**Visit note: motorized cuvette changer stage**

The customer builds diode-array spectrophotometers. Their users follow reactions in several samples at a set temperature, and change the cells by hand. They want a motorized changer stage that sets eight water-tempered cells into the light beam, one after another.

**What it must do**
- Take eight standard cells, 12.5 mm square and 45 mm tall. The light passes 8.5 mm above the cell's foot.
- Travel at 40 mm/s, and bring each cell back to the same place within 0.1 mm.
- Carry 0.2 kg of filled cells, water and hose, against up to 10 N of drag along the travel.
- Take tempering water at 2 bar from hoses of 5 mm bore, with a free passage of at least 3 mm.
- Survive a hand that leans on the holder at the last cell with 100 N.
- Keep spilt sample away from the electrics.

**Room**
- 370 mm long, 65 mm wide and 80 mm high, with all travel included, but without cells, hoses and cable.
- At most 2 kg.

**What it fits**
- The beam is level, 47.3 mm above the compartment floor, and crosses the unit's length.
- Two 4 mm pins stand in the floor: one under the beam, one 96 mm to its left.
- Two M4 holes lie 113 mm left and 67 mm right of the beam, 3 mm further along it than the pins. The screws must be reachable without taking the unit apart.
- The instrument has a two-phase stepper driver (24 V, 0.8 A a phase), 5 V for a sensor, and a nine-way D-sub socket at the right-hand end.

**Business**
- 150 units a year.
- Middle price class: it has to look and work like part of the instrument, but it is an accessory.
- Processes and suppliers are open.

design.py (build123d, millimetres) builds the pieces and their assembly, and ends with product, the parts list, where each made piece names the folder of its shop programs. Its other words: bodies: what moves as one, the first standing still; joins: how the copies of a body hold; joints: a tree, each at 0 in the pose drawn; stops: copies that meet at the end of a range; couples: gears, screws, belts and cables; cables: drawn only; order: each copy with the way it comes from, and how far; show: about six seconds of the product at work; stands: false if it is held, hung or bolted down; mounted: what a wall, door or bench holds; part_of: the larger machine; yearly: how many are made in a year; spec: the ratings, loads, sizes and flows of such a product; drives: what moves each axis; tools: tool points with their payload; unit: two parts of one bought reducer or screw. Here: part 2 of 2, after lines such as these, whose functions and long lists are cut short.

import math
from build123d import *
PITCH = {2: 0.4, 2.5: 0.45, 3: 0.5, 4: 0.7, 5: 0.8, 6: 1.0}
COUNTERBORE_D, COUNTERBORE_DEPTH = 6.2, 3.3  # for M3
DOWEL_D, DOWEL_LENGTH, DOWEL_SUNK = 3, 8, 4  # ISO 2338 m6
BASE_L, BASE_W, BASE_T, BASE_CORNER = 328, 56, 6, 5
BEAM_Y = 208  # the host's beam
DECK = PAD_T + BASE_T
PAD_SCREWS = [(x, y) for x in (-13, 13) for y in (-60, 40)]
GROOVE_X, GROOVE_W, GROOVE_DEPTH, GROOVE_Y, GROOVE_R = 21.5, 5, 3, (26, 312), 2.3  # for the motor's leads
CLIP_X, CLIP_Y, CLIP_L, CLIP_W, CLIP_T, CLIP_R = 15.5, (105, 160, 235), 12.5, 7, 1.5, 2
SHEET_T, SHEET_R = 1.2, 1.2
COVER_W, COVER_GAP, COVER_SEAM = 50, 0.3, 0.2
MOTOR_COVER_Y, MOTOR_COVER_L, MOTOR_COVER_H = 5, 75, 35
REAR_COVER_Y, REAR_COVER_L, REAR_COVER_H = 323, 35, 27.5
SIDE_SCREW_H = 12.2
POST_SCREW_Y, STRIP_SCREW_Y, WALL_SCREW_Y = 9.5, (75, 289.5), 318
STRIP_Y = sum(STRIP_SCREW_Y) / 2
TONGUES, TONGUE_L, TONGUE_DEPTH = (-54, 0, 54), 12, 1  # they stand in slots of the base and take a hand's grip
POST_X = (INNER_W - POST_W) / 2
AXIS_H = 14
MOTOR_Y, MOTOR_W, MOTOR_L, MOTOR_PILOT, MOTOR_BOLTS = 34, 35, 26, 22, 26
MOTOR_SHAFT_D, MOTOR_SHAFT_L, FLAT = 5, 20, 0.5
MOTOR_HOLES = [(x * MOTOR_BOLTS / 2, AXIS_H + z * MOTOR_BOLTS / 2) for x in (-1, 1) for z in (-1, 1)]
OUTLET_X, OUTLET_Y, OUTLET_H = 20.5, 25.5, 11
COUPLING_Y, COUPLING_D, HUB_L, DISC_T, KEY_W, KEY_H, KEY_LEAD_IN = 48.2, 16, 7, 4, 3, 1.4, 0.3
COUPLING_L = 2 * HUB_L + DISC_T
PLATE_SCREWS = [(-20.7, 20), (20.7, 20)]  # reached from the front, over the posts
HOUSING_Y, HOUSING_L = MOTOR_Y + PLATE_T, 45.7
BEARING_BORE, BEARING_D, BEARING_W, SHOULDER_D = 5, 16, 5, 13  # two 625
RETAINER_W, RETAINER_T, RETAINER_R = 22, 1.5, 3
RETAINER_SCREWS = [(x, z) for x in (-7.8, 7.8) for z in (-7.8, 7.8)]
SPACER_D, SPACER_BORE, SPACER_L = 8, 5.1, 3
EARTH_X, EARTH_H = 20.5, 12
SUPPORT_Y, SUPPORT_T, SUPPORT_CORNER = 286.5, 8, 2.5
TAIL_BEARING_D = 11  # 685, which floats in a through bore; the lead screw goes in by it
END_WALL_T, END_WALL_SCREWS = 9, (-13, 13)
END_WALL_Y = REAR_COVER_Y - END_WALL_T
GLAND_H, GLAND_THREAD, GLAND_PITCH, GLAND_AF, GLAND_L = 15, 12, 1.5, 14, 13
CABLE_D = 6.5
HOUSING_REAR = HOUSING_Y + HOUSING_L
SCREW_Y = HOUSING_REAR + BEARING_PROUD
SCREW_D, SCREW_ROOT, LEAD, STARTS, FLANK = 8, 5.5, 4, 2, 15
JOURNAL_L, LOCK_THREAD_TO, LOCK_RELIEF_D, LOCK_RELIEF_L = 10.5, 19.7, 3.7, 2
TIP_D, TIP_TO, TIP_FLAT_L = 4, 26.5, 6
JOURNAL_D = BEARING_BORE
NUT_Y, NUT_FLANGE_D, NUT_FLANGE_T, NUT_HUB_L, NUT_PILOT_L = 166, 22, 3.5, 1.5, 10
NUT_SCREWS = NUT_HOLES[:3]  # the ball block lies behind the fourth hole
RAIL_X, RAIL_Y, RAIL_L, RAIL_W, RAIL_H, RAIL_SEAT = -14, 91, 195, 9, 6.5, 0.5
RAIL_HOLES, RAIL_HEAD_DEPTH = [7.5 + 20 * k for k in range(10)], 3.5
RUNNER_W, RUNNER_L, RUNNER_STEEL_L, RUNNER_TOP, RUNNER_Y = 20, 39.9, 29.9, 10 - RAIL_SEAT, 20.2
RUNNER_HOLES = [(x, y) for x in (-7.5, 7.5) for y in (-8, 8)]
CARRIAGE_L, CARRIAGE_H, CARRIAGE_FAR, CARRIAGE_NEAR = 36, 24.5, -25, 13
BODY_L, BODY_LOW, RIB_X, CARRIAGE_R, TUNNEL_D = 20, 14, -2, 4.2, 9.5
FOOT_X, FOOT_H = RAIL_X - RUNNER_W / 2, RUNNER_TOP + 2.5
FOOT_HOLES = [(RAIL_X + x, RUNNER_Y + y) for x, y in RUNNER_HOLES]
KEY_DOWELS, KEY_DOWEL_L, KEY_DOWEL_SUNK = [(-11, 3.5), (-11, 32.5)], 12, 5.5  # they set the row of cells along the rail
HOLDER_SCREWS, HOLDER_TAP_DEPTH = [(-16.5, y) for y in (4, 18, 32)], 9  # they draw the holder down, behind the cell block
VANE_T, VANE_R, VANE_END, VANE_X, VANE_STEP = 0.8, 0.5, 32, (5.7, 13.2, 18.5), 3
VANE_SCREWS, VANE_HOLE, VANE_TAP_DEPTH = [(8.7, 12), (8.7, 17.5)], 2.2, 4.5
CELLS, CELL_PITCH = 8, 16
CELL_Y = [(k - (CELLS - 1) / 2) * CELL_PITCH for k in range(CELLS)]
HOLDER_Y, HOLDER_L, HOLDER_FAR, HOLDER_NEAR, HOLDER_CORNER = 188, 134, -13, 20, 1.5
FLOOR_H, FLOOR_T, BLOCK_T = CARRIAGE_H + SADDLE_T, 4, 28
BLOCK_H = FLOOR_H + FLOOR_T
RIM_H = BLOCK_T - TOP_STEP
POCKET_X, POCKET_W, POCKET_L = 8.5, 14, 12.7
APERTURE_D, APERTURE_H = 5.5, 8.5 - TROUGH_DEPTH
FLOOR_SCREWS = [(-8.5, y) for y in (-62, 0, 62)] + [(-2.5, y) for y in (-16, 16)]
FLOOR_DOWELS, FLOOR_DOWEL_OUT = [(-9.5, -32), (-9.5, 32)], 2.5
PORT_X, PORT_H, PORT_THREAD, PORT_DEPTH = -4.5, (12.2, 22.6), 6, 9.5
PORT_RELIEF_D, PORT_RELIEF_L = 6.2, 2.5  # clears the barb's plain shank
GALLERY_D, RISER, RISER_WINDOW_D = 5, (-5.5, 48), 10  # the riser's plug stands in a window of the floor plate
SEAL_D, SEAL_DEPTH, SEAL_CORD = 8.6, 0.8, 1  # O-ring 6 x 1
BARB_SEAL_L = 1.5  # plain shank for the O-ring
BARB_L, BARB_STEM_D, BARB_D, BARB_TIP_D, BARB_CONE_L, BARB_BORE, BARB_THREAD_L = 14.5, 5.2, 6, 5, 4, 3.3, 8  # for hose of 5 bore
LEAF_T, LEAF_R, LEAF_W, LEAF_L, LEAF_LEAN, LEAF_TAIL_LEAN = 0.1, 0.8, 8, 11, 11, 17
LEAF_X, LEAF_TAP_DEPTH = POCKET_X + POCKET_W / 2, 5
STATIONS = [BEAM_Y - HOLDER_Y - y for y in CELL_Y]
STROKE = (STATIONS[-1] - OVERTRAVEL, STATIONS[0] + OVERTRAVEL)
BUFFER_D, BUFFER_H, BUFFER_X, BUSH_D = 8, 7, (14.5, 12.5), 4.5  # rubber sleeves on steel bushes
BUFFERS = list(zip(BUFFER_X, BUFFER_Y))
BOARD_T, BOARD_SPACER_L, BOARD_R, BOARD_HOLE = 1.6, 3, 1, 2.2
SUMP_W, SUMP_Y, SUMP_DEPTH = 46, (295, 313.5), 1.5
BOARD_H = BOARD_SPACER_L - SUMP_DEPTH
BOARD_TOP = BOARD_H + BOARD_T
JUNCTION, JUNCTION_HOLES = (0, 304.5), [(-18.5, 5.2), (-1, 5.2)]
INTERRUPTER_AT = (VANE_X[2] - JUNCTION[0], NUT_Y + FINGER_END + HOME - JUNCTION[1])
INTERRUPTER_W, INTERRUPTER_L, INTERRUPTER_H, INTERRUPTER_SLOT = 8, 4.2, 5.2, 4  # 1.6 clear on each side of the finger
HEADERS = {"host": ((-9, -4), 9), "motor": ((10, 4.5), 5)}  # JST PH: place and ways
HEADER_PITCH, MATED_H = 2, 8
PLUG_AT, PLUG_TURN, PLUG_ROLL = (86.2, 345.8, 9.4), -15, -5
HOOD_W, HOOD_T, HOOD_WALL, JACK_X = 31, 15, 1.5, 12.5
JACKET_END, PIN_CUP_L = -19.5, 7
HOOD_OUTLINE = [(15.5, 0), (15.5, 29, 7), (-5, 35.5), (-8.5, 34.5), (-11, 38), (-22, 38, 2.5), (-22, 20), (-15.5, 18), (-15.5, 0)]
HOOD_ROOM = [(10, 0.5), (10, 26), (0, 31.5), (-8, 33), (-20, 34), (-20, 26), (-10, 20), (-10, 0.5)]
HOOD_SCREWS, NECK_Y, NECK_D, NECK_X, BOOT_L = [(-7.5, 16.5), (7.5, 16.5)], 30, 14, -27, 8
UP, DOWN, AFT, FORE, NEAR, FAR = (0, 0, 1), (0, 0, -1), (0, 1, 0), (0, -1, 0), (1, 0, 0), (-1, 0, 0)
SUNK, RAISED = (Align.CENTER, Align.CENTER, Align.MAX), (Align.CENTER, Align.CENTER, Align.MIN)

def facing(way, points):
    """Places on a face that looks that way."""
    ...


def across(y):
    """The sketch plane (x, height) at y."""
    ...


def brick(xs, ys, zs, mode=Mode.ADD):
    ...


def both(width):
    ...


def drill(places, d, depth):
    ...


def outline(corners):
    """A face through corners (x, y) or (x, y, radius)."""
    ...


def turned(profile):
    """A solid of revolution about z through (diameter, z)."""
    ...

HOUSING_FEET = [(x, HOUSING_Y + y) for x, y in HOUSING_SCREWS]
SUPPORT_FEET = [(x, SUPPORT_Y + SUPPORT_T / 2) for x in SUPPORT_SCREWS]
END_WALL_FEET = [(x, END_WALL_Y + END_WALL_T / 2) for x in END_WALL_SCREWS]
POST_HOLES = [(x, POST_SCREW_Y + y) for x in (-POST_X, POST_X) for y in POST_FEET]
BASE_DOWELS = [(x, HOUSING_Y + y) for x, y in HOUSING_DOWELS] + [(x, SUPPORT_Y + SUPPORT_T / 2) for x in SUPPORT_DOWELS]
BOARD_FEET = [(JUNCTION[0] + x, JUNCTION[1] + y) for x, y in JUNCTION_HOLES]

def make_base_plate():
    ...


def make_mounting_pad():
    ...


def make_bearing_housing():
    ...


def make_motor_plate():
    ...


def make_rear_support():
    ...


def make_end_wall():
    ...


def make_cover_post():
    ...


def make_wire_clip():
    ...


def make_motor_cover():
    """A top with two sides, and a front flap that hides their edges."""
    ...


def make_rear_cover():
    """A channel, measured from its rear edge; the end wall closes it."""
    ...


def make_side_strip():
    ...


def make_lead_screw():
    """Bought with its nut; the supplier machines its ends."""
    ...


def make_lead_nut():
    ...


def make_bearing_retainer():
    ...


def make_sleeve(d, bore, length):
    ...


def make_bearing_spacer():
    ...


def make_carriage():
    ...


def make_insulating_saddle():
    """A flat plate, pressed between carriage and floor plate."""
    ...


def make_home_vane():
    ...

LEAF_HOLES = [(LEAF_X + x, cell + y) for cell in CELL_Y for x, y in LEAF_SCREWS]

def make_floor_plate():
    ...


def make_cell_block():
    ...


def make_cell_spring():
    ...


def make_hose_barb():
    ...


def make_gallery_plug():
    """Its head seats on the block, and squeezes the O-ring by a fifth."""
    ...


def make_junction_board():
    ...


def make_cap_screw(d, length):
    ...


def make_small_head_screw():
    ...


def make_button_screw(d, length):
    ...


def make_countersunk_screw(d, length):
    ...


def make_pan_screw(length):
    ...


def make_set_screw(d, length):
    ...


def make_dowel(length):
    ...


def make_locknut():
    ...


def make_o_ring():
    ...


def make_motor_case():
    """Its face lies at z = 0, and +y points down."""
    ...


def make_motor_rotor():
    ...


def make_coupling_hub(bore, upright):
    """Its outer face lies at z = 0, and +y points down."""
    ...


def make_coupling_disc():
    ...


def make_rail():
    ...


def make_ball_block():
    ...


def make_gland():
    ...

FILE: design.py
def make_ring_terminal():
    with BuildPart() as part:
        with BuildSketch():
            Circle(2.6)
            Rectangle(2.4, 8, align=(Align.CENTER, Align.MIN))
            Circle(1.35, mode=Mode.SUBTRACT)
        extrude(amount=0.7)
        brick(both(2.4), (4, 8), (0, 2.4))
    return part.part


def make_interrupter():
    with BuildPart() as part:
        brick(both(INTERRUPTER_W), both(INTERRUPTER_L), (0, INTERRUPTER_H))
        brick(both(INTERRUPTER_SLOT), both(INTERRUPTER_L), (1.2, INTERRUPTER_H), Mode.SUBTRACT)
    return part.part


def make_header(ways):
    length = HEADER_PITCH * (ways - 1)
    with BuildPart() as part:
        brick(both(length + 3.9), (-2.8, 1.7), (0, 6))
        brick(both(length + 2.9), (-2.3, 1.2), (1.6, 6), Mode.SUBTRACT)
        brick(both(length - 1), (1.2, 1.7), (1.6, 6), Mode.SUBTRACT)
    return part.part


def make_header_plug(ways):
    length = HEADER_PITCH * (ways - 1)
    with BuildPart() as part:
        brick(both(length + 2.94), (-2.32, 1.22), (1.6, MATED_H))
        brick(both(length - 1.1), (1.18, 1.7), (2, MATED_H))
        brick(both(length + 3.8), (-2.8, 1.7), (MATED_H - 1.2, MATED_H))
        with Locations((0, 0, MATED_H)):
            with GridLocations(HEADER_PITCH, 0, ways, 1):
                Box(1.4, 1.4, 3, align=SUNK, mode=Mode.SUBTRACT)
    return part.part


def d_section(width, high, radius):
    with BuildSketch() as sketch:
        Trapezoid(width, high, 80, rotation=180)
        fillet(sketch.vertices(), radius)
    return sketch.sketch


def make_hood_half(side):
    """The upper (1) or lower (-1) half, with the heads of the two screws that hold them together"""
    with BuildPart() as part:
        extrude(outline(HOOD_OUTLINE), HOOD_T / 2, dir=(0, 0, side))
        chamfer(part.edges().group_by(Axis.Z)[::side][-1], 0.7)
        chamfer(part.edges().group_by(Axis.Z)[::side][0], 0.2)
        with Locations(*facing(FAR, [(NECK_X, NECK_Y, 0)])):
            Cylinder(NECK_D / 2, 8, align=SUNK)
        split(bisect_by=Plane.XY, keep=Keep.TOP if side > 0 else Keep.BOTTOM)
        extrude(outline(HOOD_ROOM), HOOD_T / 2 - HOOD_WALL, dir=(0, 0, side), mode=Mode.SUBTRACT)
        brick(both(HOOD_W - 1.4), (0, 1), both(12.5), Mode.SUBTRACT)
        drill(facing(FAR, [(NECK_X, NECK_Y, 0)]), 8, 8)
        drill(facing(FORE, [(x, 0, 0) for x in (-JACK_X, JACK_X)]), 2.9, 40)
        if side > 0:
            heads = facing(UP, [(x, y, HOOD_T / 2) for x, y in HOOD_SCREWS])
            drill(heads, 4.4, 1.1)
            with Locations(*heads):
                Cone(1.9, 1.4, 1.1, align=SUNK)
                Box(2.4, 0.5, 0.7, align=SUNK, mode=Mode.SUBTRACT)
                Box(0.5, 2.4, 0.7, align=SUNK, mode=Mode.SUBTRACT)
    return part.part


def make_plug_shell():
    with BuildPart() as part:
        brick(both(HOOD_W - 1.4), (0.2, 1), both(12.5))
        extrude(across(0.2) * d_section(18.6, 9.2, 2.8), 6.2, dir=FORE)
        extrude(across(1) * d_section(17.7, 8.4, 2.4), 7, dir=FORE, mode=Mode.SUBTRACT)
        drill(facing(FORE, [(x, 0, 0) for x in (-JACK_X, JACK_X)]), 3, 1)
    return part.part


PLUG_PINS = [(2.77 * k, 1.42) for k in range(-2, 3)] + [(2.77 * (k + 0.5), -1.42) for k in range(-2, 2)]


def make_plug_insert():
    with BuildPart() as part:
        extrude(across(4) * d_section(17.7, 8.4, 2.4), 9.7, dir=FORE)
        extrude(across(0) * d_section(17.3, 8, 2.2), 6, dir=FORE, mode=Mode.SUBTRACT)
        drill(facing(AFT, [(x, 4, z) for x, z in PLUG_PINS]), 1, 4)
    return part.part


def make_plug_pin():
    with BuildPart() as part:
        add(turned([(0, -PIN_CUP_L), (1, -PIN_CUP_L), (1, 4.7), (0.4, 5.2), (0, 5.2)]))
    return part.part


def make_jack_screw():
    with BuildPart() as part:
        add(turned([(0, 0), (2.84, 0), (2.84, 39.5), (4, 39.5), (4, 46.6), (3.2, 47), (0, 47)]))
        brick(both(4), both(0.6), (46, 47), Mode.SUBTRACT)
    return part.part


def make_plug_boot():
    with BuildPart() as part:
        add(turned([(CABLE_D + 0.1, -5), (8, -5), (8, 0), (12.5, 0), (11.5, BOOT_L - 2), (7.5, BOOT_L), (CABLE_D + 0.1, BOOT_L)]))
    return part.part


# Places


def deck(x, y, height=0):
    return Pos(x, y, DECK + height)


def on(way, points):
    """Places at (x, y, height above the deck), on faces that look that way."""
    return facing(way, [(x, y, DECK + height) for x, y, height in points])


def on_axis(y, way=AFT):
    return on(way, [(0, y, AXIS_H)])[0]


def side_screws(y, x):
    return on(NEAR, [(x, y, SIDE_SCREW_H)]) + on(FAR, [(-x, y, SIDE_SCREW_H)])


def header_place(name):
    (x, y), _ = HEADERS[name]
    return deck(JUNCTION[0] + x, JUNCTION[1] + y, BOARD_TOP)


PLUG = Pos(*PLUG_AT) * Rot(0, 0, PLUG_TURN) * Rot(0, PLUG_ROLL, 0)
BEARING_Y = (SCREW_Y - 2 * BEARING_W, SCREW_Y - BEARING_W)
LOCKNUT_Y = BEARING_Y[0] - SPACER_L
HOLDER_FRONT = HOLDER_Y - HOLDER_L / 2
BARB_PLACES = on(FORE, [(PORT_X, HOLDER_FRONT, BLOCK_H + z) for z in PORT_H])
BUNG_PLACES = on(AFT, [(PORT_X, HOLDER_FRONT + HOLDER_L, BLOCK_H + z) for z in PORT_H]) + on(DOWN, [(RISER[0], HOLDER_Y + RISER[1], BLOCK_H)])

if __name__ == "__main__":
    cap_m25 = {n: make_cap_screw(2.5, n) for n in (5, 6, 8)}
    cap_m3 = {n: make_cap_screw(3, n) for n in (6, 8, 12, 16)}
    button_m25, button_m3, small_head = make_button_screw(2.5, 6), make_button_screw(3, 12), make_small_head_screw()
    countersunk_m3 = {n: make_countersunk_screw(3, n) for n in (8, 10)}
    countersunk_m25 = make_countersunk_screw(2.5, 10)
    pan_m2 = {n: make_pan_screw(n) for n in (4, 8)}
    dowel, key_dowel, set_screw, gallery_plug, o_ring = make_dowel(DOWEL_LENGTH), make_dowel(KEY_DOWEL_L), make_set_screw(3, 5), make_gallery_plug(), make_o_ring()
    post, strip, clip, spring, barb = make_cover_post(), make_side_strip(), make_wire_clip(), make_cell_spring(), make_hose_barb()
    outer_ring, inner_ring = make_sleeve(BEARING_D, 8.6, BEARING_W), make_sleeve(8.5, BEARING_BORE, BEARING_W)
    buffer, bush = make_sleeve(BUFFER_D, BUSH_D, BUFFER_H), make_sleeve(BUSH_D, 3.2, BUFFER_H)
    board_spacer, pin, jack_screw = make_sleeve(4.5, 2.2, BOARD_SPACER_L), make_plug_pin(), make_jack_screw()

    assembly = Compound(children=[
        deck(0, 0) * make_base_plate(),  # Base plate-1
        Pos(0, BEAM_Y, 0) * make_mounting_pad(),  # Mounting pad-1
        *[p * countersunk_m3[8] for p in facing(DOWN, [(x, BEAM_Y + y, 0) for x, y in PAD_SCREWS])],  # Pad screw
        *[deck(x, y, -DOWEL_SUNK) * dowel for x, y in BASE_DOWELS],  # Base dowel
        *[deck(x, POST_SCREW_Y) * post for x in (-POST_X, POST_X)],  # Cover post
        *[p * countersunk_m25 for p in on(DOWN, [(x, y, -BASE_T) for x, y in POST_HOLES])],  # Post screw
        deck(0, END_WALL_Y) * make_end_wall(),  # End wall-1
        *[p * countersunk_m3[10] for p in on(DOWN, [(x, y, -BASE_T) for x, y in END_WALL_FEET])],  # End wall screw
        deck(RAIL_X, RAIL_Y, -RAIL_SEAT) * make_rail(),  # Rail-1
        deck(RAIL_X, NUT_Y + RUNNER_Y, -RAIL_SEAT) * make_ball_block(),  # Ball block-1
        *[deck(RAIL_X, RAIL_Y + y, RAIL_H - RAIL_SEAT - RAIL_HEAD_DEPTH) * cap_m3[8] for y in RAIL_HOLES],  # Rail screw
        *[deck(x, y) * buffer for x, y in BUFFERS],  # Buffer
        *[deck(x, y) * bush for x, y in BUFFERS],  # Buffer bush
        *[deck(x, y, BUFFER_H) * button_m3 for x, y in BUFFERS],  # Buffer screw
        deck(0, HOUSING_Y) * make_bearing_housing(),  # Bearing housing-1
        deck(0, SUPPORT_Y) * make_rear_support(),  # Rear support-1
        *[p * cap_m3[8] for p in on(DOWN, [(x, y, COUNTERBORE_DEPTH - BASE_T) for x, y in HOUSING_FEET + SUPPORT_FEET])],  # Foot screw
        *[on_axis(y) * outer_ring for y in BEARING_Y],  # Fixed bearing outer ring
        *[on_axis(y) * inner_ring for y in BEARING_Y],  # Fixed bearing inner ring
        on_axis(SCREW_Y) * make_bearing_retainer(),  # Bearing retainer-1
        *[p * button_m25 for p in on(AFT, [(x, SCREW_Y + RETAINER_T, AXIS_H + z) for x, z in RETAINER_SCREWS])],  # Retainer screw
        on_axis(SUPPORT_Y) * make_sleeve(TAIL_BEARING_D, 7, BEARING_W),  # Tail bearing outer ring-1
        on_axis(SUPPORT_Y) * make_sleeve(6.9, BEARING_BORE, BEARING_W),  # Tail bearing inner ring-1
        on_axis(SCREW_Y) * make_lead_screw(),  # Lead screw-1
        on_axis(LOCKNUT_Y) * make_bearing_spacer(),  # Bearing spacer-1
        on_axis(LOCKNUT_Y, FORE) * make_locknut(),  # Locknut-1
        on_axis(COUPLING_Y) * make_coupling_hub(MOTOR_SHAFT_D, True),  # Motor hub-1
        on_axis(COUPLING_Y + HUB_L) * make_coupling_disc(),  # Coupling disc-1
        on_axis(COUPLING_Y + COUPLING_L) * Rot(0, 180, 0) * make_coupling_hub(TIP_D, False),  # Screw hub-1
        *[deck(0, COUPLING_Y + y, AXIS_H + d / 2 - FLAT + 5) * set_screw for y, d in ((HUB_L / 2, MOTOR_SHAFT_D), (COUPLING_L - HUB_L / 2, TIP_D))],  # Coupling screw
        on_axis(MOTOR_Y) * make_motor_case(),  # Motor case-1
        on_axis(MOTOR_Y) * make_motor_rotor(),  # Motor rotor-1
        deck(0, MOTOR_Y) * make_motor_plate(),  # Motor plate-1
        *[p * cap_m3[6] for p in on(AFT, [(x, HOUSING_Y - COUNTERBORE_DEPTH, z) for x, z in MOTOR_HOLES])],  # Motor screw
        *[p * cap_m3[12] for p in on(FORE, [(x, MOTOR_Y, z) for x, z in PLATE_SCREWS])],  # Plate screw
        deck(0, NUT_Y) * make_carriage(),  # Carriage-1
        *[deck(x, NUT_Y + y, FOOT_H) * small_head for x, y in FOOT_HOLES],  # Carriage screw
        on_axis(NUT_Y) * make_lead_nut(),  # Lead nut-1
        *[p * cap_m3[8] for p in on(FORE, [(x, NUT_Y - NUT_FLANGE_T, AXIS_H + z) for x, z in NUT_SCREWS])],  # Nut screw
        deck(0, NUT_Y, BODY_LOW) * make_home_vane(),  # Home vane-1
        *[p * pan_m2[4] for p in on(DOWN, [(x, NUT_Y + y, BODY_LOW - VANE_T) for x, y in VANE_SCREWS])],  # Vane screw
        *[deck(x, NUT_Y + y, CARRIAGE_H - KEY_DOWEL_SUNK) * key_dowel for x, y in KEY_DOWELS],  # Key dowel
        deck(0, NUT_Y, CARRIAGE_H) * make_insulating_saddle(),  # Insulating saddle-1
        *[deck(x, NUT_Y + y, BLOCK_H) * cap_m3[16] for x, y in HOLDER_SCREWS],  # Holder screw
        deck(0, HOLDER_Y, FLOOR_H) * make_floor_plate(),  # Floor plate-1
        *[p * countersunk_m3[8] for p in on(DOWN, [(x, HOLDER_Y + y, FLOOR_H) for x, y in FLOOR_SCREWS])],  # Floor screw
        *[deck(x, HOLDER_Y + y, BLOCK_H - FLOOR_DOWEL_OUT) * dowel for x, y in FLOOR_DOWELS],  # Floor dowel
        deck(0, HOLDER_Y, BLOCK_H) * make_cell_block(),  # Cell block-1
        *[p * gallery_plug for p in BUNG_PLACES],  # Gallery plug
        *[p * Pos(0, 0, -SEAL_DEPTH / 2) * o_ring for p in BARB_PLACES + BUNG_PLACES],  # Port seal
        *[p * barb for p in BARB_PLACES],  # Hose barb
        *[deck(LEAF_X, HOLDER_Y + y, BLOCK_H + RIM_H) * spring for y in CELL_Y],  # Cell spring
        *[deck(x, HOLDER_Y + y, BLOCK_H + RIM_H + LEAF_T) * pan_m2[4] for x, y in LEAF_HOLES],  # Spring screw
        deck(0, MOTOR_COVER_Y) * make_motor_cover(),  # Motor cover-1
        deck(0, REAR_COVER_Y) * make_rear_cover(),  # Rear cover-1
        *[deck(0, STRIP_Y) * Rot(0, 0, turn) * Pos(COVER_W / 2, 0, 0) * strip for turn in (0, 180)],  # Side strip
        *[p * cap_m25[6] for y in (POST_SCREW_Y, WALL_SCREW_Y) for p in side_screws(y, COVER_W / 2)],  # Cover screw
        *[p * cap_m25[8] for y in STRIP_SCREW_Y for p in side_screws(y, COVER_W / 2 + SHEET_T)],  # Strip screw
        *[deck(CLIP_X, y) * clip for y in CLIP_Y],  # Wire clip
        *[deck(CLIP_X, y, CLIP_T) * button_m25 for y in CLIP_Y],  # Clip screw
        on(AFT, [(EARTH_X, HOUSING_REAR, EARTH_H)])[0] * make_ring_terminal(),  # Ring terminal-1
        on(AFT, [(EARTH_X, HOUSING_REAR + 0.7, EARTH_H)])[0] * cap_m25[5],  # Earth screw-1
        *[deck(x, y, -SUMP_DEPTH) * board_spacer for x, y in BOARD_FEET],  # Board spacer
        *[deck(x, y, BOARD_TOP) * pan_m2[8] for x, y in BOARD_FEET],  # Board screw
        deck(*JUNCTION, BOARD_H) * make_junction_board(),  # Junction board-1
        deck(*JUNCTION, BOARD_TOP) * Pos(*INTERRUPTER_AT) * make_interrupter(),  # Photo-interrupter-1
        header_place("host") * make_header(9),  # Host header-1
        header_place("host") * make_header_plug(9),  # Host plug-1
        header_place("motor") * make_header(5),  # Motor header-1
        header_place("motor") * make_header_plug(5),  # Motor plug-1
        on(AFT, [(0, END_WALL_Y + END_WALL_T, GLAND_H)])[0] * make_gland(),  # Cable gland-1
        PLUG * make_hood_half(-1),  # D-sub lower hood-1
        PLUG * make_hood_half(1),  # D-sub upper hood-1
        PLUG * make_plug_shell(),  # D-sub shell-1
        PLUG * make_plug_insert(),  # D-sub insert-1
        *[PLUG * p * pin for p in facing(FORE, [(x, 0, z) for x, z in PLUG_PINS])],  # D-sub pin
        *[PLUG * p * jack_screw for p in facing(AFT, [(x, 0, 0) for x in (-JACK_X, JACK_X)])],  # D-sub jack screw
        PLUG * facing(FAR, [(NECK_X, NECK_Y, 0)])[0] * make_plug_boot(),  # D-sub boot-1
    ])


# Product


def made(folder, material, finish, **more):
    return {"folder": folder, "material": material, "finish": finish, **more}


def bought(name, finish, material=None, grams=None, **more):
    return {"bought": name, "finish": finish, **({"material": material} if material else {}), **({"grams": grams} if grams else {}), **more}


def thread(d, start, end, male=False, pitch=None):
    return {"male": male, "d": d, "pitch": pitch or PITCH[d], "from": start, "to": end}


def copies(name, count):
    return [f"{name}-{k + 1}" for k in range(count)]


def put(names, way, travel, **more):
    return {"put": [names] if isinstance(names, str) else names, "from": way, "travel": travel, **more}


def cable(d, finish, *stations):
    """Stations are (x, y, height above the deck), each with the way that the cable runs there."""
    return {"d": d, "finish": finish, "through": [["frame", [x, y, DECK + height], way] for (x, y, height), way in stations]}


def header_pin(name, k):
    (x, y), ways = HEADERS[name]
    return JUNCTION[0] + x + (k - (ways - 1) / 2) * HEADER_PITCH, JUNCTION[1] + y


def into_header(name, k):
    return ((*header_pin(name, k), BOARD_TOP + MATED_H + 0.5), DOWN), ((*header_pin(name, k), BOARD_TOP + MATED_H - 2.8), DOWN)


def along_groove(x, height, start):
    return ((GROOVE_X + x, start, height), AFT), ((GROOVE_X + x, GROOVE_Y[1] - 14, height), AFT)


def to_motor_header(k, x, y):
    pin_x, pin_y = header_pin("motor", k)
    return ((GROOVE_X + x, y, 6), UP), ((GROOVE_X + x, y, 13), UP), (((GROOVE_X + x + pin_x) / 2, (y + pin_y) / 2, 23 - k), (pin_x - GROOVE_X - x, pin_y - y, 0)), *into_header("motor", k)


def motor_lead(k, colour):
    x, y = (-1.7, -0.6, 0.6, 1.7)[k], OUTLET_Y + 1.3 * k - 2
    return cable(1.1, colour, ((OUTLET_X, y, OUTLET_H), DOWN), ((OUTLET_X, y, OUTLET_H - 4), DOWN), *along_groove(x, -2.3, 36), *to_motor_header(k, x, 308))


def host_core(k, colour):
    x, height = (k % 3 - 1) * 1.3 + (k // 3 - 1) * 0.2, GLAND_H + (1 - k // 3) * 1.3
    pin_x, pin_y = header_pin("host", k)
    return cable(1.1, colour, ((x, END_WALL_Y - 0.2, height), FORE),
                 (((x + 3 * pin_x) / 4, pin_y + 4.5, 18), (pin_x - x, -12, 0)), *into_header("host", k))


def at_plug(x, y=NECK_Y, z=0, way=NEAR):
    place = PLUG * facing(way, [(x, y, z)])[0]
    point = place.position
    return (point.X, point.Y, point.Z - DECK), list(Plane(place).z_dir)


def plug_core(k, colour):
    """From the jacket's end, past the jack screw, to the solder cup of pin k + 1."""
    x, z = PLUG_PINS[k]
    y = NECK_Y + 0.42 * x
    return cable(1.1, colour, at_plug(JACKET_END, y, 0.5 * z), at_plug(-JACK_X, y, 1.7 * z), at_plug(x, 16, z, FORE), at_plug(x, PIN_CUP_L, z, FORE))


ALLOY, SHEET = "aluminium 6061-T6", "steel DC01"
ANODISED = "#45464b anodised aluminium"
BLACK, BRIGHT, NICKEL, IVORY = "#45464b paint", "stainless steel", "#d6d0c6 nickel", "#eee9dc plastic"
CORES = [f"{colour} plastic" for colour in ("black", "green", "red", "blue", "yellow", "brown", "grey", "white", "orange")]
MOTOR = "two-phase stepper motor NEMA 14, 35 x 26, shaft 5 x 20 with a flat, 1.8 deg, 0.8 A, 0.07 N m"
SCREW_SET = "rolled lead screw Tr 8 x 4 (P2), 233 long with machined ends, and its bronze flange nut 22 x 15"
COUPLING = "Oldham coupling 16 x 18, bores 5 and 4, 0.7 N m"
GUIDE = "miniature linear guide MGN9H, rail 195"
D_SUB = "D-sub plug DE-9, 5 A, in a side-entry metal hood"
AXIS_POINT = [0, SCREW_Y, DECK + AXIS_H]
SPINDLE = ["Motor rotor-1", "Motor hub-1", "Coupling disc-1", "Screw hub-1", *copies("Coupling screw", 2), "Lead screw-1", "Bearing spacer-1", "Locknut-1", *copies("Fixed bearing inner ring", 2), "Tail bearing inner ring-1"]
SLIDE = [
    "Ball block-1", "Carriage-1", *copies("Carriage screw", 4), "Lead nut-1", *copies("Nut screw", 3), "Home vane-1", *copies("Vane screw", 2), *copies("Key dowel", 2),
    "Insulating saddle-1", *copies("Holder screw", 3), "Floor plate-1", *copies("Floor screw", 5), *copies("Floor dowel", 2),
    "Cell block-1", *copies("Gallery plug", 3), *copies("Port seal", 5), *copies("Hose barb", 2), *copies("Cell spring", CELLS), *copies("Spring screw", 2 * CELLS),
]
PORT_THREADS = [
    *[thread(PORT_THREAD, [PORT_X, s * (HOLDER_L / 2 - PORT_RELIEF_L), z], [PORT_X, s * (HOLDER_L / 2 - PORT_DEPTH), z]) for s in (-1, 1) for z in PORT_H],
    thread(PORT_THREAD, [*RISER, PORT_RELIEF_L], [*RISER, PORT_DEPTH]),
]
FITTING_THREAD = thread(PORT_THREAD, [0, 0, -BARB_SEAL_L], [0, 0, -BARB_THREAD_L], True)
D_SUB_PARTS = ["D-sub lower hood-1", "D-sub upper hood-1", "D-sub shell-1", "D-sub insert-1", *copies("D-sub pin", 9), *copies("D-sub jack screw", 2), "D-sub boot-1"]

product = {
    "name": "Eight-position water-jacketed cuvette changer",
    "yearly": 150,
    "part_of": "diode-array spectrophotometer",
    "stands": False,
    "mounted": ["Mounting pad-1"],
    "pieces": {
        "Base plate": made("base_plate", ALLOY, ANODISED),
        "Mounting pad": made("mounting_pad", ALLOY, ANODISED),
        "Cover post": made("cover_post", ALLOY, ANODISED),
        "End wall": made("end_wall", ALLOY, ANODISED),
        "Bearing housing": made("bearing_housing", ALLOY, ANODISED),
        "Rear support": made("rear_support", ALLOY, ANODISED),
        "Motor plate": made("motor_plate", ALLOY, ANODISED),
        "Bearing retainer": made("bearing_retainer", "stainless steel 304", BRIGHT),
        "Bearing spacer": made("bearing_spacer", "stainless steel 303", BRIGHT),
        "Carriage": made("carriage", ALLOY, ANODISED),
        "Home vane": made("home_vane", SHEET, "blackened steel"),
        "Insulating saddle": made("insulating_saddle", "phenolic laminate", "black plastic"),
        "Floor plate": made("floor_plate", ALLOY, ANODISED),
        "Cell block": made("cell_block", ALLOY, ANODISED, threads=PORT_THREADS),
        "Hose barb": made("hose_barb", ALLOY, "#2c2c30 anodised aluminium", threads=[FITTING_THREAD]),
        "Gallery plug": made("gallery_plug", ALLOY, "#2c2c30 anodised aluminium", threads=[FITTING_THREAD]),
        "Cell spring": made("cell_spring", "stainless spring steel 301", BRIGHT, flexible=True),
        "Motor cover": made("motor_cover", SHEET, BLACK),
        "Rear cover": made("rear_cover", SHEET, BLACK),
        "Side strip": made("side_strip", SHEET, BLACK),
        "Wire clip": made("wire_clip", "acetal (POM)", "black plastic"),
        "Junction board": made("junction_board", "FR4", "green plastic"),
        "Motor case": bought(MOTOR, "#26262a paint", "steel", 100, threads=[thread(3, [x, AXIS_H - z, 0], [x, AXIS_H - z, -4.5]) for x, z in MOTOR_HOLES]),
        "Motor rotor": bought(MOTOR, BRIGHT, "steel", 25),
        "Lead screw": bought(SCREW_SET, BRIGHT, "stainless steel 303", 63, threads=[thread(JOURNAL_D, [0, 0, -JOURNAL_L - LOCK_RELIEF_L], [0, 0, -LOCK_THREAD_TO], True)]),
        "Lead nut": bought(SCREW_SET, "bronze", "phosphor bronze", 13),
        **{name: bought(COUPLING, "aluminium", "aluminium", 3.3, threads=[thread(3, [0, -COUPLING_D / 2, HUB_L / 2], [0, -bore / 2, HUB_L / 2])])
           for name, bore in (("Motor hub", MOTOR_SHAFT_D), ("Screw hub", TIP_D))},
        "Coupling disc": bought(COUPLING, "black plastic", "acetal (POM)", 0.9),
        "Rail": bought(GUIDE, BRIGHT, "stainless steel", 74),
        "Ball block": bought(GUIDE, BRIGHT, "stainless steel", 26, threads=[thread(3, [x, y, 10], [x, y, 7]) for x, y in RUNNER_HOLES]),
        "Fixed bearing outer ring": bought("BEARING 625", BRIGHT),
        "Fixed bearing inner ring": bought("BEARING 625", BRIGHT),
        "Tail bearing outer ring": bought("BEARING 685", BRIGHT),
        "Tail bearing inner ring": bought("BEARING 685", BRIGHT),
        # The ball block is tapped only 3 deep, so these engage 2.5
        "Carriage screw": bought("low small-head socket screw M3 x 5, head 4.5 x 1.5", BRIGHT, "stainless steel 304", 0.4, threads=[thread(3, [0, 0, 0], [0, 0, -5], True)]),
        "Locknut": bought("ISO7040 M5", BRIGHT),
        "Buffer": bought("rubber buffer sleeve 8 x 4.5 x 7", "black rubber", "rubber NBR", 0.3),
        "Buffer bush": bought("stainless spacer 4.5 x 3.2 x 7", BRIGHT, "stainless steel 303", 0.4),
        "Port seal": bought("ORING 6x1", "black rubber", "rubber EPDM"),
        "Board spacer": bought("nylon spacer 4.5 x 2.2 x 3", IVORY, "PA6", 0.05),
        "Photo-interrupter": bought("photo-interrupter RPI-441C1, slot 4, LED 1.3 V 20 mA", "black plastic", "PC", 0.2),
        **{f"{name.title()} header": bought(f"JST PH header, {ways} ways, 2 A", IVORY, "PA6", 0.08 * ways) for name, (_, ways) in HEADERS.items()},
        **{f"{name.title()} plug": bought(f"JST PH crimp plug, {ways} ways, 2 A", IVORY, "PA6", 0.08 * ways) for name, (_, ways) in HEADERS.items()},
        "Ring terminal": bought("crimp ring terminal M2.5", "tin", "copper", 0.3),
        "Cable gland": bought("nickel-plated brass cable gland M12 x 1.5, long thread, for 3 to 6.5", NICKEL, "brass", 14, threads=[thread(GLAND_THREAD, [0, 0, 0], [0, 0, -END_WALL_T], True, GLAND_PITCH)]),
        "D-sub lower hood": bought(D_SUB, NICKEL, "zinc", 21),
        "D-sub upper hood": bought(D_SUB, NICKEL, "zinc", 21),
        "D-sub shell": bought(D_SUB, NICKEL, "steel", 3),
        "D-sub insert": bought(D_SUB, "black plastic", "PBT-GF30", 1),
        "D-sub pin": bought(D_SUB, "gold", "brass", 0.1),
        "D-sub jack screw": bought(D_SUB, NICKEL, "steel", 2.8),
        "D-sub boot": bought(D_SUB, "black rubber", "PVC", 0.5),
        **{name: bought(size, BRIGHT, "stainless steel 304") for size, names in {
            "ISO2338 3x8": ["Base dowel", "Floor dowel"],
            "ISO2338 3x12": ["Key dowel"],
            "ISO4026 M3x5": ["Coupling screw"],
            "ISO4762 M2.5x5": ["Earth screw"],
            "ISO4762 M2.5x6": ["Cover screw"],
            "ISO4762 M2.5x8": ["Strip screw"],
            "ISO4762 M3x6": ["Motor screw"],
            "ISO4762 M3x8": ["Rail screw", "Foot screw", "Nut screw"],
            "ISO4762 M3x12": ["Plate screw"],
            "ISO4762 M3x16": ["Holder screw"],
            "ISO7045 M2x4": ["Spring screw", "Vane screw"],
            "ISO7045 M2x8": ["Board screw"],
            "ISO7380 M2.5x6": ["Retainer screw", "Clip screw"],
            "ISO7380 M3x12": ["Buffer screw"],
            "ISO10642 M2.5x10": ["Post screw"],
            "ISO10642 M3x8": ["Pad screw", "Floor screw"],
            "ISO10642 M3x10": ["End wall screw"],
        }.items() for name in names},
    },
    "bodies": {"frame": ["Base plate-1"], "slide": SLIDE, "spindle": SPINDLE},
    # Coupling, retainer, carriage, nut, vane and buffer screws take threadlocker, which is not listed
    "joins": [
        *[[name, "Base plate-1", "press"] for name in copies("Base dowel", 4)],
        *[[name, "Cell block-1", "press"] for name in copies("Floor dowel", 2)],
        *[[name, "Carriage-1", "press"] for name in copies("Key dowel", 2)],
        ["Tail bearing inner ring-1", "Lead screw-1", "glue"],  # retaining compound
        ["Photo-interrupter-1", "Junction board-1", "solder"],
        *[[f"{name.title()} header-1", "Junction board-1", "solder"] for name in HEADERS],
        # The plugs hold by their contacts and friction ribs, and pull out by hand
        *[[f"{name.title()} plug-1", f"{name.title()} header-1", "press"] for name in HEADERS],
    ],
    "joints": [
        {"name": "index", "type": "slide", "on": "frame", "moves": "slide", "at": [RAIL_X, NUT_Y + RUNNER_Y, DECK + RAIL_H / 2], "axis": AFT, "range": STROKE},
        {"name": "screw", "type": "hinge", "on": "frame", "moves": "spindle", "at": AXIS_POINT, "axis": AFT},
    ],
    "stops": [{"joint": "index", "at": end, "between": ["Carriage-1", name]} for end, name in zip(STROKE, copies("Buffer", 2))],
    # It is the screw that drives the slide; the slide leads here because it has the range
    "couples": [{"follows": "screw", "drive": "index", "ratio": -360 / LEAD, "between": ["Lead screw-1", "Lead nut-1"], "starts": STARTS, "unit": True}],
    # On a lead of 4 at 45%, 0.07 N m at rest gives 49 N, and 0.04 N m at 600 rpm gives 28 N. A full step is 0.02.
    # A freshly greased screw stalls at 70 N, which squeezes a buffer by 0.9: the ball block is then 0.45 from the support, and the cell block 1.1 from the motor cover.
    # So greased, it does not lock itself: the motor's holding current keeps a cell in the beam
    "drives": [{"joint": "index", "by": ["Motor case-1", "Motor rotor-1"], "rated": 28, "peak": 49, "speed": 40, "brake": False}],
    "tools": [{"on": "Cell block-1", "at": [POCKET_X, HOLDER_Y, DECK + BLOCK_H + APERTURE_H], "payload_kg": 0.2}],
    # Supply, from the host through the D-sub plug and the host header; the host's driver is also what stops the axis:
    #   motor rail: the host's two-phase chopper, 24 V, 0.8 A a phase, pins 1 to 4, motor header, four leads of 0.14 mm2 to the windings
    #   sensor rail: 5 V, 20 mA, pins 9 and 7, to the interrupter on the junction board; its signal goes to the host's home input on pin 8
    #   pin 6 reads the identity resistor; pin 5 is bonded to the bearing housing. The cable's screen, clamped in the hood, is not drawn
    "cables": [
        cable(CABLE_D, "#2b2b2f rubber", ((0, END_WALL_Y, GLAND_H), AFT), ((0, 342, GLAND_H), AFT), ((-0.5, 358, 14), (0, 1, -0.08)),
              ((7, 376.5, 10.5), (0.8, 0.55, -0.3)), ((27, 383, 3.3), (1, 0.08, -0.3)), at_plug(NECK_X - BOOT_L - 2), at_plug(JACKET_END)),
        *[core(k, colour) for core in (plug_core, host_core) for k, colour in enumerate(CORES)],
        *[motor_lead(k, colour) for k, colour in enumerate(CORES[:4])],
        cable(1.1, CORES[4], ((EARTH_X, HOUSING_REAR + 1.2, EARTH_H - 8), DOWN), *along_groove(0, -1, 94), *to_motor_header(4, 0, 305.5)),
    ],
    "order": [
        put("Base plate-1", UP, 10),
        put(copies("Base dowel", 4), UP, 10),
        put("Mounting pad-1", DOWN, 10),
        put(copies("Pad screw", 4), DOWN, 12),
        put(["Rail-1", "Ball block-1"], UP, 15),
        put(copies("Rail screw", 10)[:3] + copies("Rail screw", 10)[7:], UP, 15),
        put(copies("Rail screw", 10)[3:7], UP, 15, aside={"Ball block-1": [0, 60, 0]}),
        put(copies("Buffer bush", 2), UP, 10),
        put(copies("Buffer", 2), UP, 10),
        put(copies("Buffer screw", 2), UP, 15),
        put(copies("Cover post", 2), UP, 10),
        put(copies("Post screw", 4), DOWN, 15),
        {"group": "housing", "steps": [
            put("Bearing housing-1", UP, 10),
            put(["Fixed bearing outer ring-1", "Fixed bearing inner ring-1"], AFT, 15),
            put(["Fixed bearing outer ring-2", "Fixed bearing inner ring-2"], AFT, 10),
            put("Bearing retainer-1", AFT, 10),
            put(copies("Retainer screw", 4), AFT, 10),
            put("Ring terminal-1", AFT, 10),
            put("Earth screw-1", AFT, 10),
        ]},
        put("@housing", UP, 15),
        put(copies("Foot screw", 6)[:4], DOWN, 15),
        put("Rear support-1", UP, 15),
        put(copies("Foot screw", 6)[4:], DOWN, 15),
        {"group": "carriage", "steps": [
            put("Carriage-1", UP, 10),
            put(copies("Key dowel", 2), UP, 10),
            put("Lead nut-1", FORE, 12),
            put(copies("Nut screw", 3), FORE, 15),
            {"put": ["Home vane-1"], "path": [[0, 1, 0], [0, 0, -15]]},  # pushed against the ear
            put(copies("Vane screw", 2), DOWN, 15),
        ]},

        {"put": ["@carriage"], "path": [[1, 0, 0], [0, 0, 25]]},  # its shoulder is pushed against the ball block
        put(copies("Carriage screw", 4), UP, 25),
        put("Lead screw-1", AFT, 240, lead=LEAD, at=AXIS_POINT),  # through the rear support and the nut, into the fixed bearings
        put("Bearing spacer-1", FORE, 40),
        put("Locknut-1", FORE, 40),
        put(["Tail bearing outer ring-1", "Tail bearing inner ring-1"], AFT, 12),
        put("Screw hub-1", FORE, 30),
        put("Coupling screw-2", UP, 20),
        put("Coupling disc-1", FORE, 25),
        {"group": "motor", "steps": [
            put("Motor plate-1", UP, 10),
            put(["Motor case-1", "Motor rotor-1"], FORE, 25),
            put(copies("Motor screw", 4), AFT, 12),
            put("Motor hub-1", AFT, 10),
            put("Coupling screw-1", UP, 10),
        ]},
        {"put": ["@motor"], "path": [[0, -KEY_H - 0.4, 0], [0, 0, 40]]},  # lowered into the well, and slid along it into the coupling
        put(copies("Plate screw", 2), FORE, 50),
        put("End wall-1", UP, 10),
        put(copies("End wall screw", 2), DOWN, 15),
        put("Cable gland-1", AFT, 15),
        put(copies("Board spacer", 2), UP, 10),
        {"group": "junction", "steps": [
            put("Junction board-1", UP, 10),
            put(["Photo-interrupter-1", *[f"{name.title()} header-1" for name in HEADERS]], UP, 10),
        ]},
        put("@junction", UP, 30),
        put(copies("Board screw", 2), UP, 15),
        put(["Host plug-1", "Motor plug-1"], UP, 25),  # the cable passes the gland before its contacts go into the plug
        put(copies("Wire clip", 3), UP, 10),
        put(copies("Clip screw", 3), UP, 10),
        {"group": "holder", "steps": [
            put("Cell block-1", UP, 10),
            put(copies("Port seal", 5)[:2], FORE, 5),
            put(copies("Hose barb", 2), FORE, 10),
            put(copies("Port seal", 5)[2:4], AFT, 5),
            put(copies("Gallery plug", 2), AFT, 10),
            put([*copies("Floor dowel", 2), "Port seal-5"], DOWN, 10),
            put("Gallery plug-3", DOWN, 10),  # the jacket is then held at 2 bar for ten minutes
            put(copies("Cell spring", CELLS), UP, 20),
            put(copies("Spring screw", 2 * CELLS), UP, 10),
            put("Floor plate-1", DOWN, 10),
            put(copies("Floor screw", 5), DOWN, 15),
        ]},
        put("Insulating saddle-1", UP, 10),
        put("@holder", UP, 15),
        put(copies("Holder screw", 3), UP, 45),
        put(["Motor cover-1", "Rear cover-1"], UP, 40),
        put(["Cover screw-1", "Cover screw-3"], NEAR, 10),
        put(["Cover screw-2", "Cover screw-4"], FAR, 10),
        {"put": ["Side strip-1"], "path": [[0, 0, TONGUE_DEPTH + 0.3], [12, 0, 0]]},
        put(["Strip screw-1", "Strip screw-3"], NEAR, 12),
        {"put": ["Side strip-2"], "path": [[0, 0, TONGUE_DEPTH + 0.3], [-12, 0, 0]]},
        put(["Strip screw-2", "Strip screw-4"], FAR, 12),
        put(D_SUB_PARTS, UP, 20),
    ],
    # It goes to cell 8, then brings each cell into the beam from the same side, which takes up the backlash
    "show": [
        {"move": {"index": STATIONS[-1]}, "seconds": 1.5},
        *[{"move": {"index": station}, "seconds": 0.65} for station in reversed(STATIONS[:-1])],
    ],
    "spec": {
        "grams": 1550,
        "volts": 24,
        "mates": [["Motor plate-1", "NEMA 14"], ["Mounting pad-1", "holes 180"]],
        "work": [{"drive": "screw", "by": "motor", "out": "index", "travel": (CELLS - 1) * CELL_PITCH, "newtons": 10, "rated": 70}],
        # A hand that bears on the last pocket, and the jacket's pressure
        "loads": [{"on": "Cell block-1", "newtons": 100, "way": DOWN, "at": [POCKET_X, HOLDER_Y + CELL_Y[-1], DECK + BLOCK_H + RIM_H]}, {"in": "Cell block-1", "bar": 2}],
        "flows": [{"of": "water", "bar": 2, "bore": 3, "in": [PORT_X, HOLDER_FRONT - BARB_L + 1, DECK + BLOCK_H + PORT_H[0]], "out": [PORT_X, HOLDER_FRONT - BARB_L + 1, DECK + BLOCK_H + PORT_H[1]]}],
    },
}
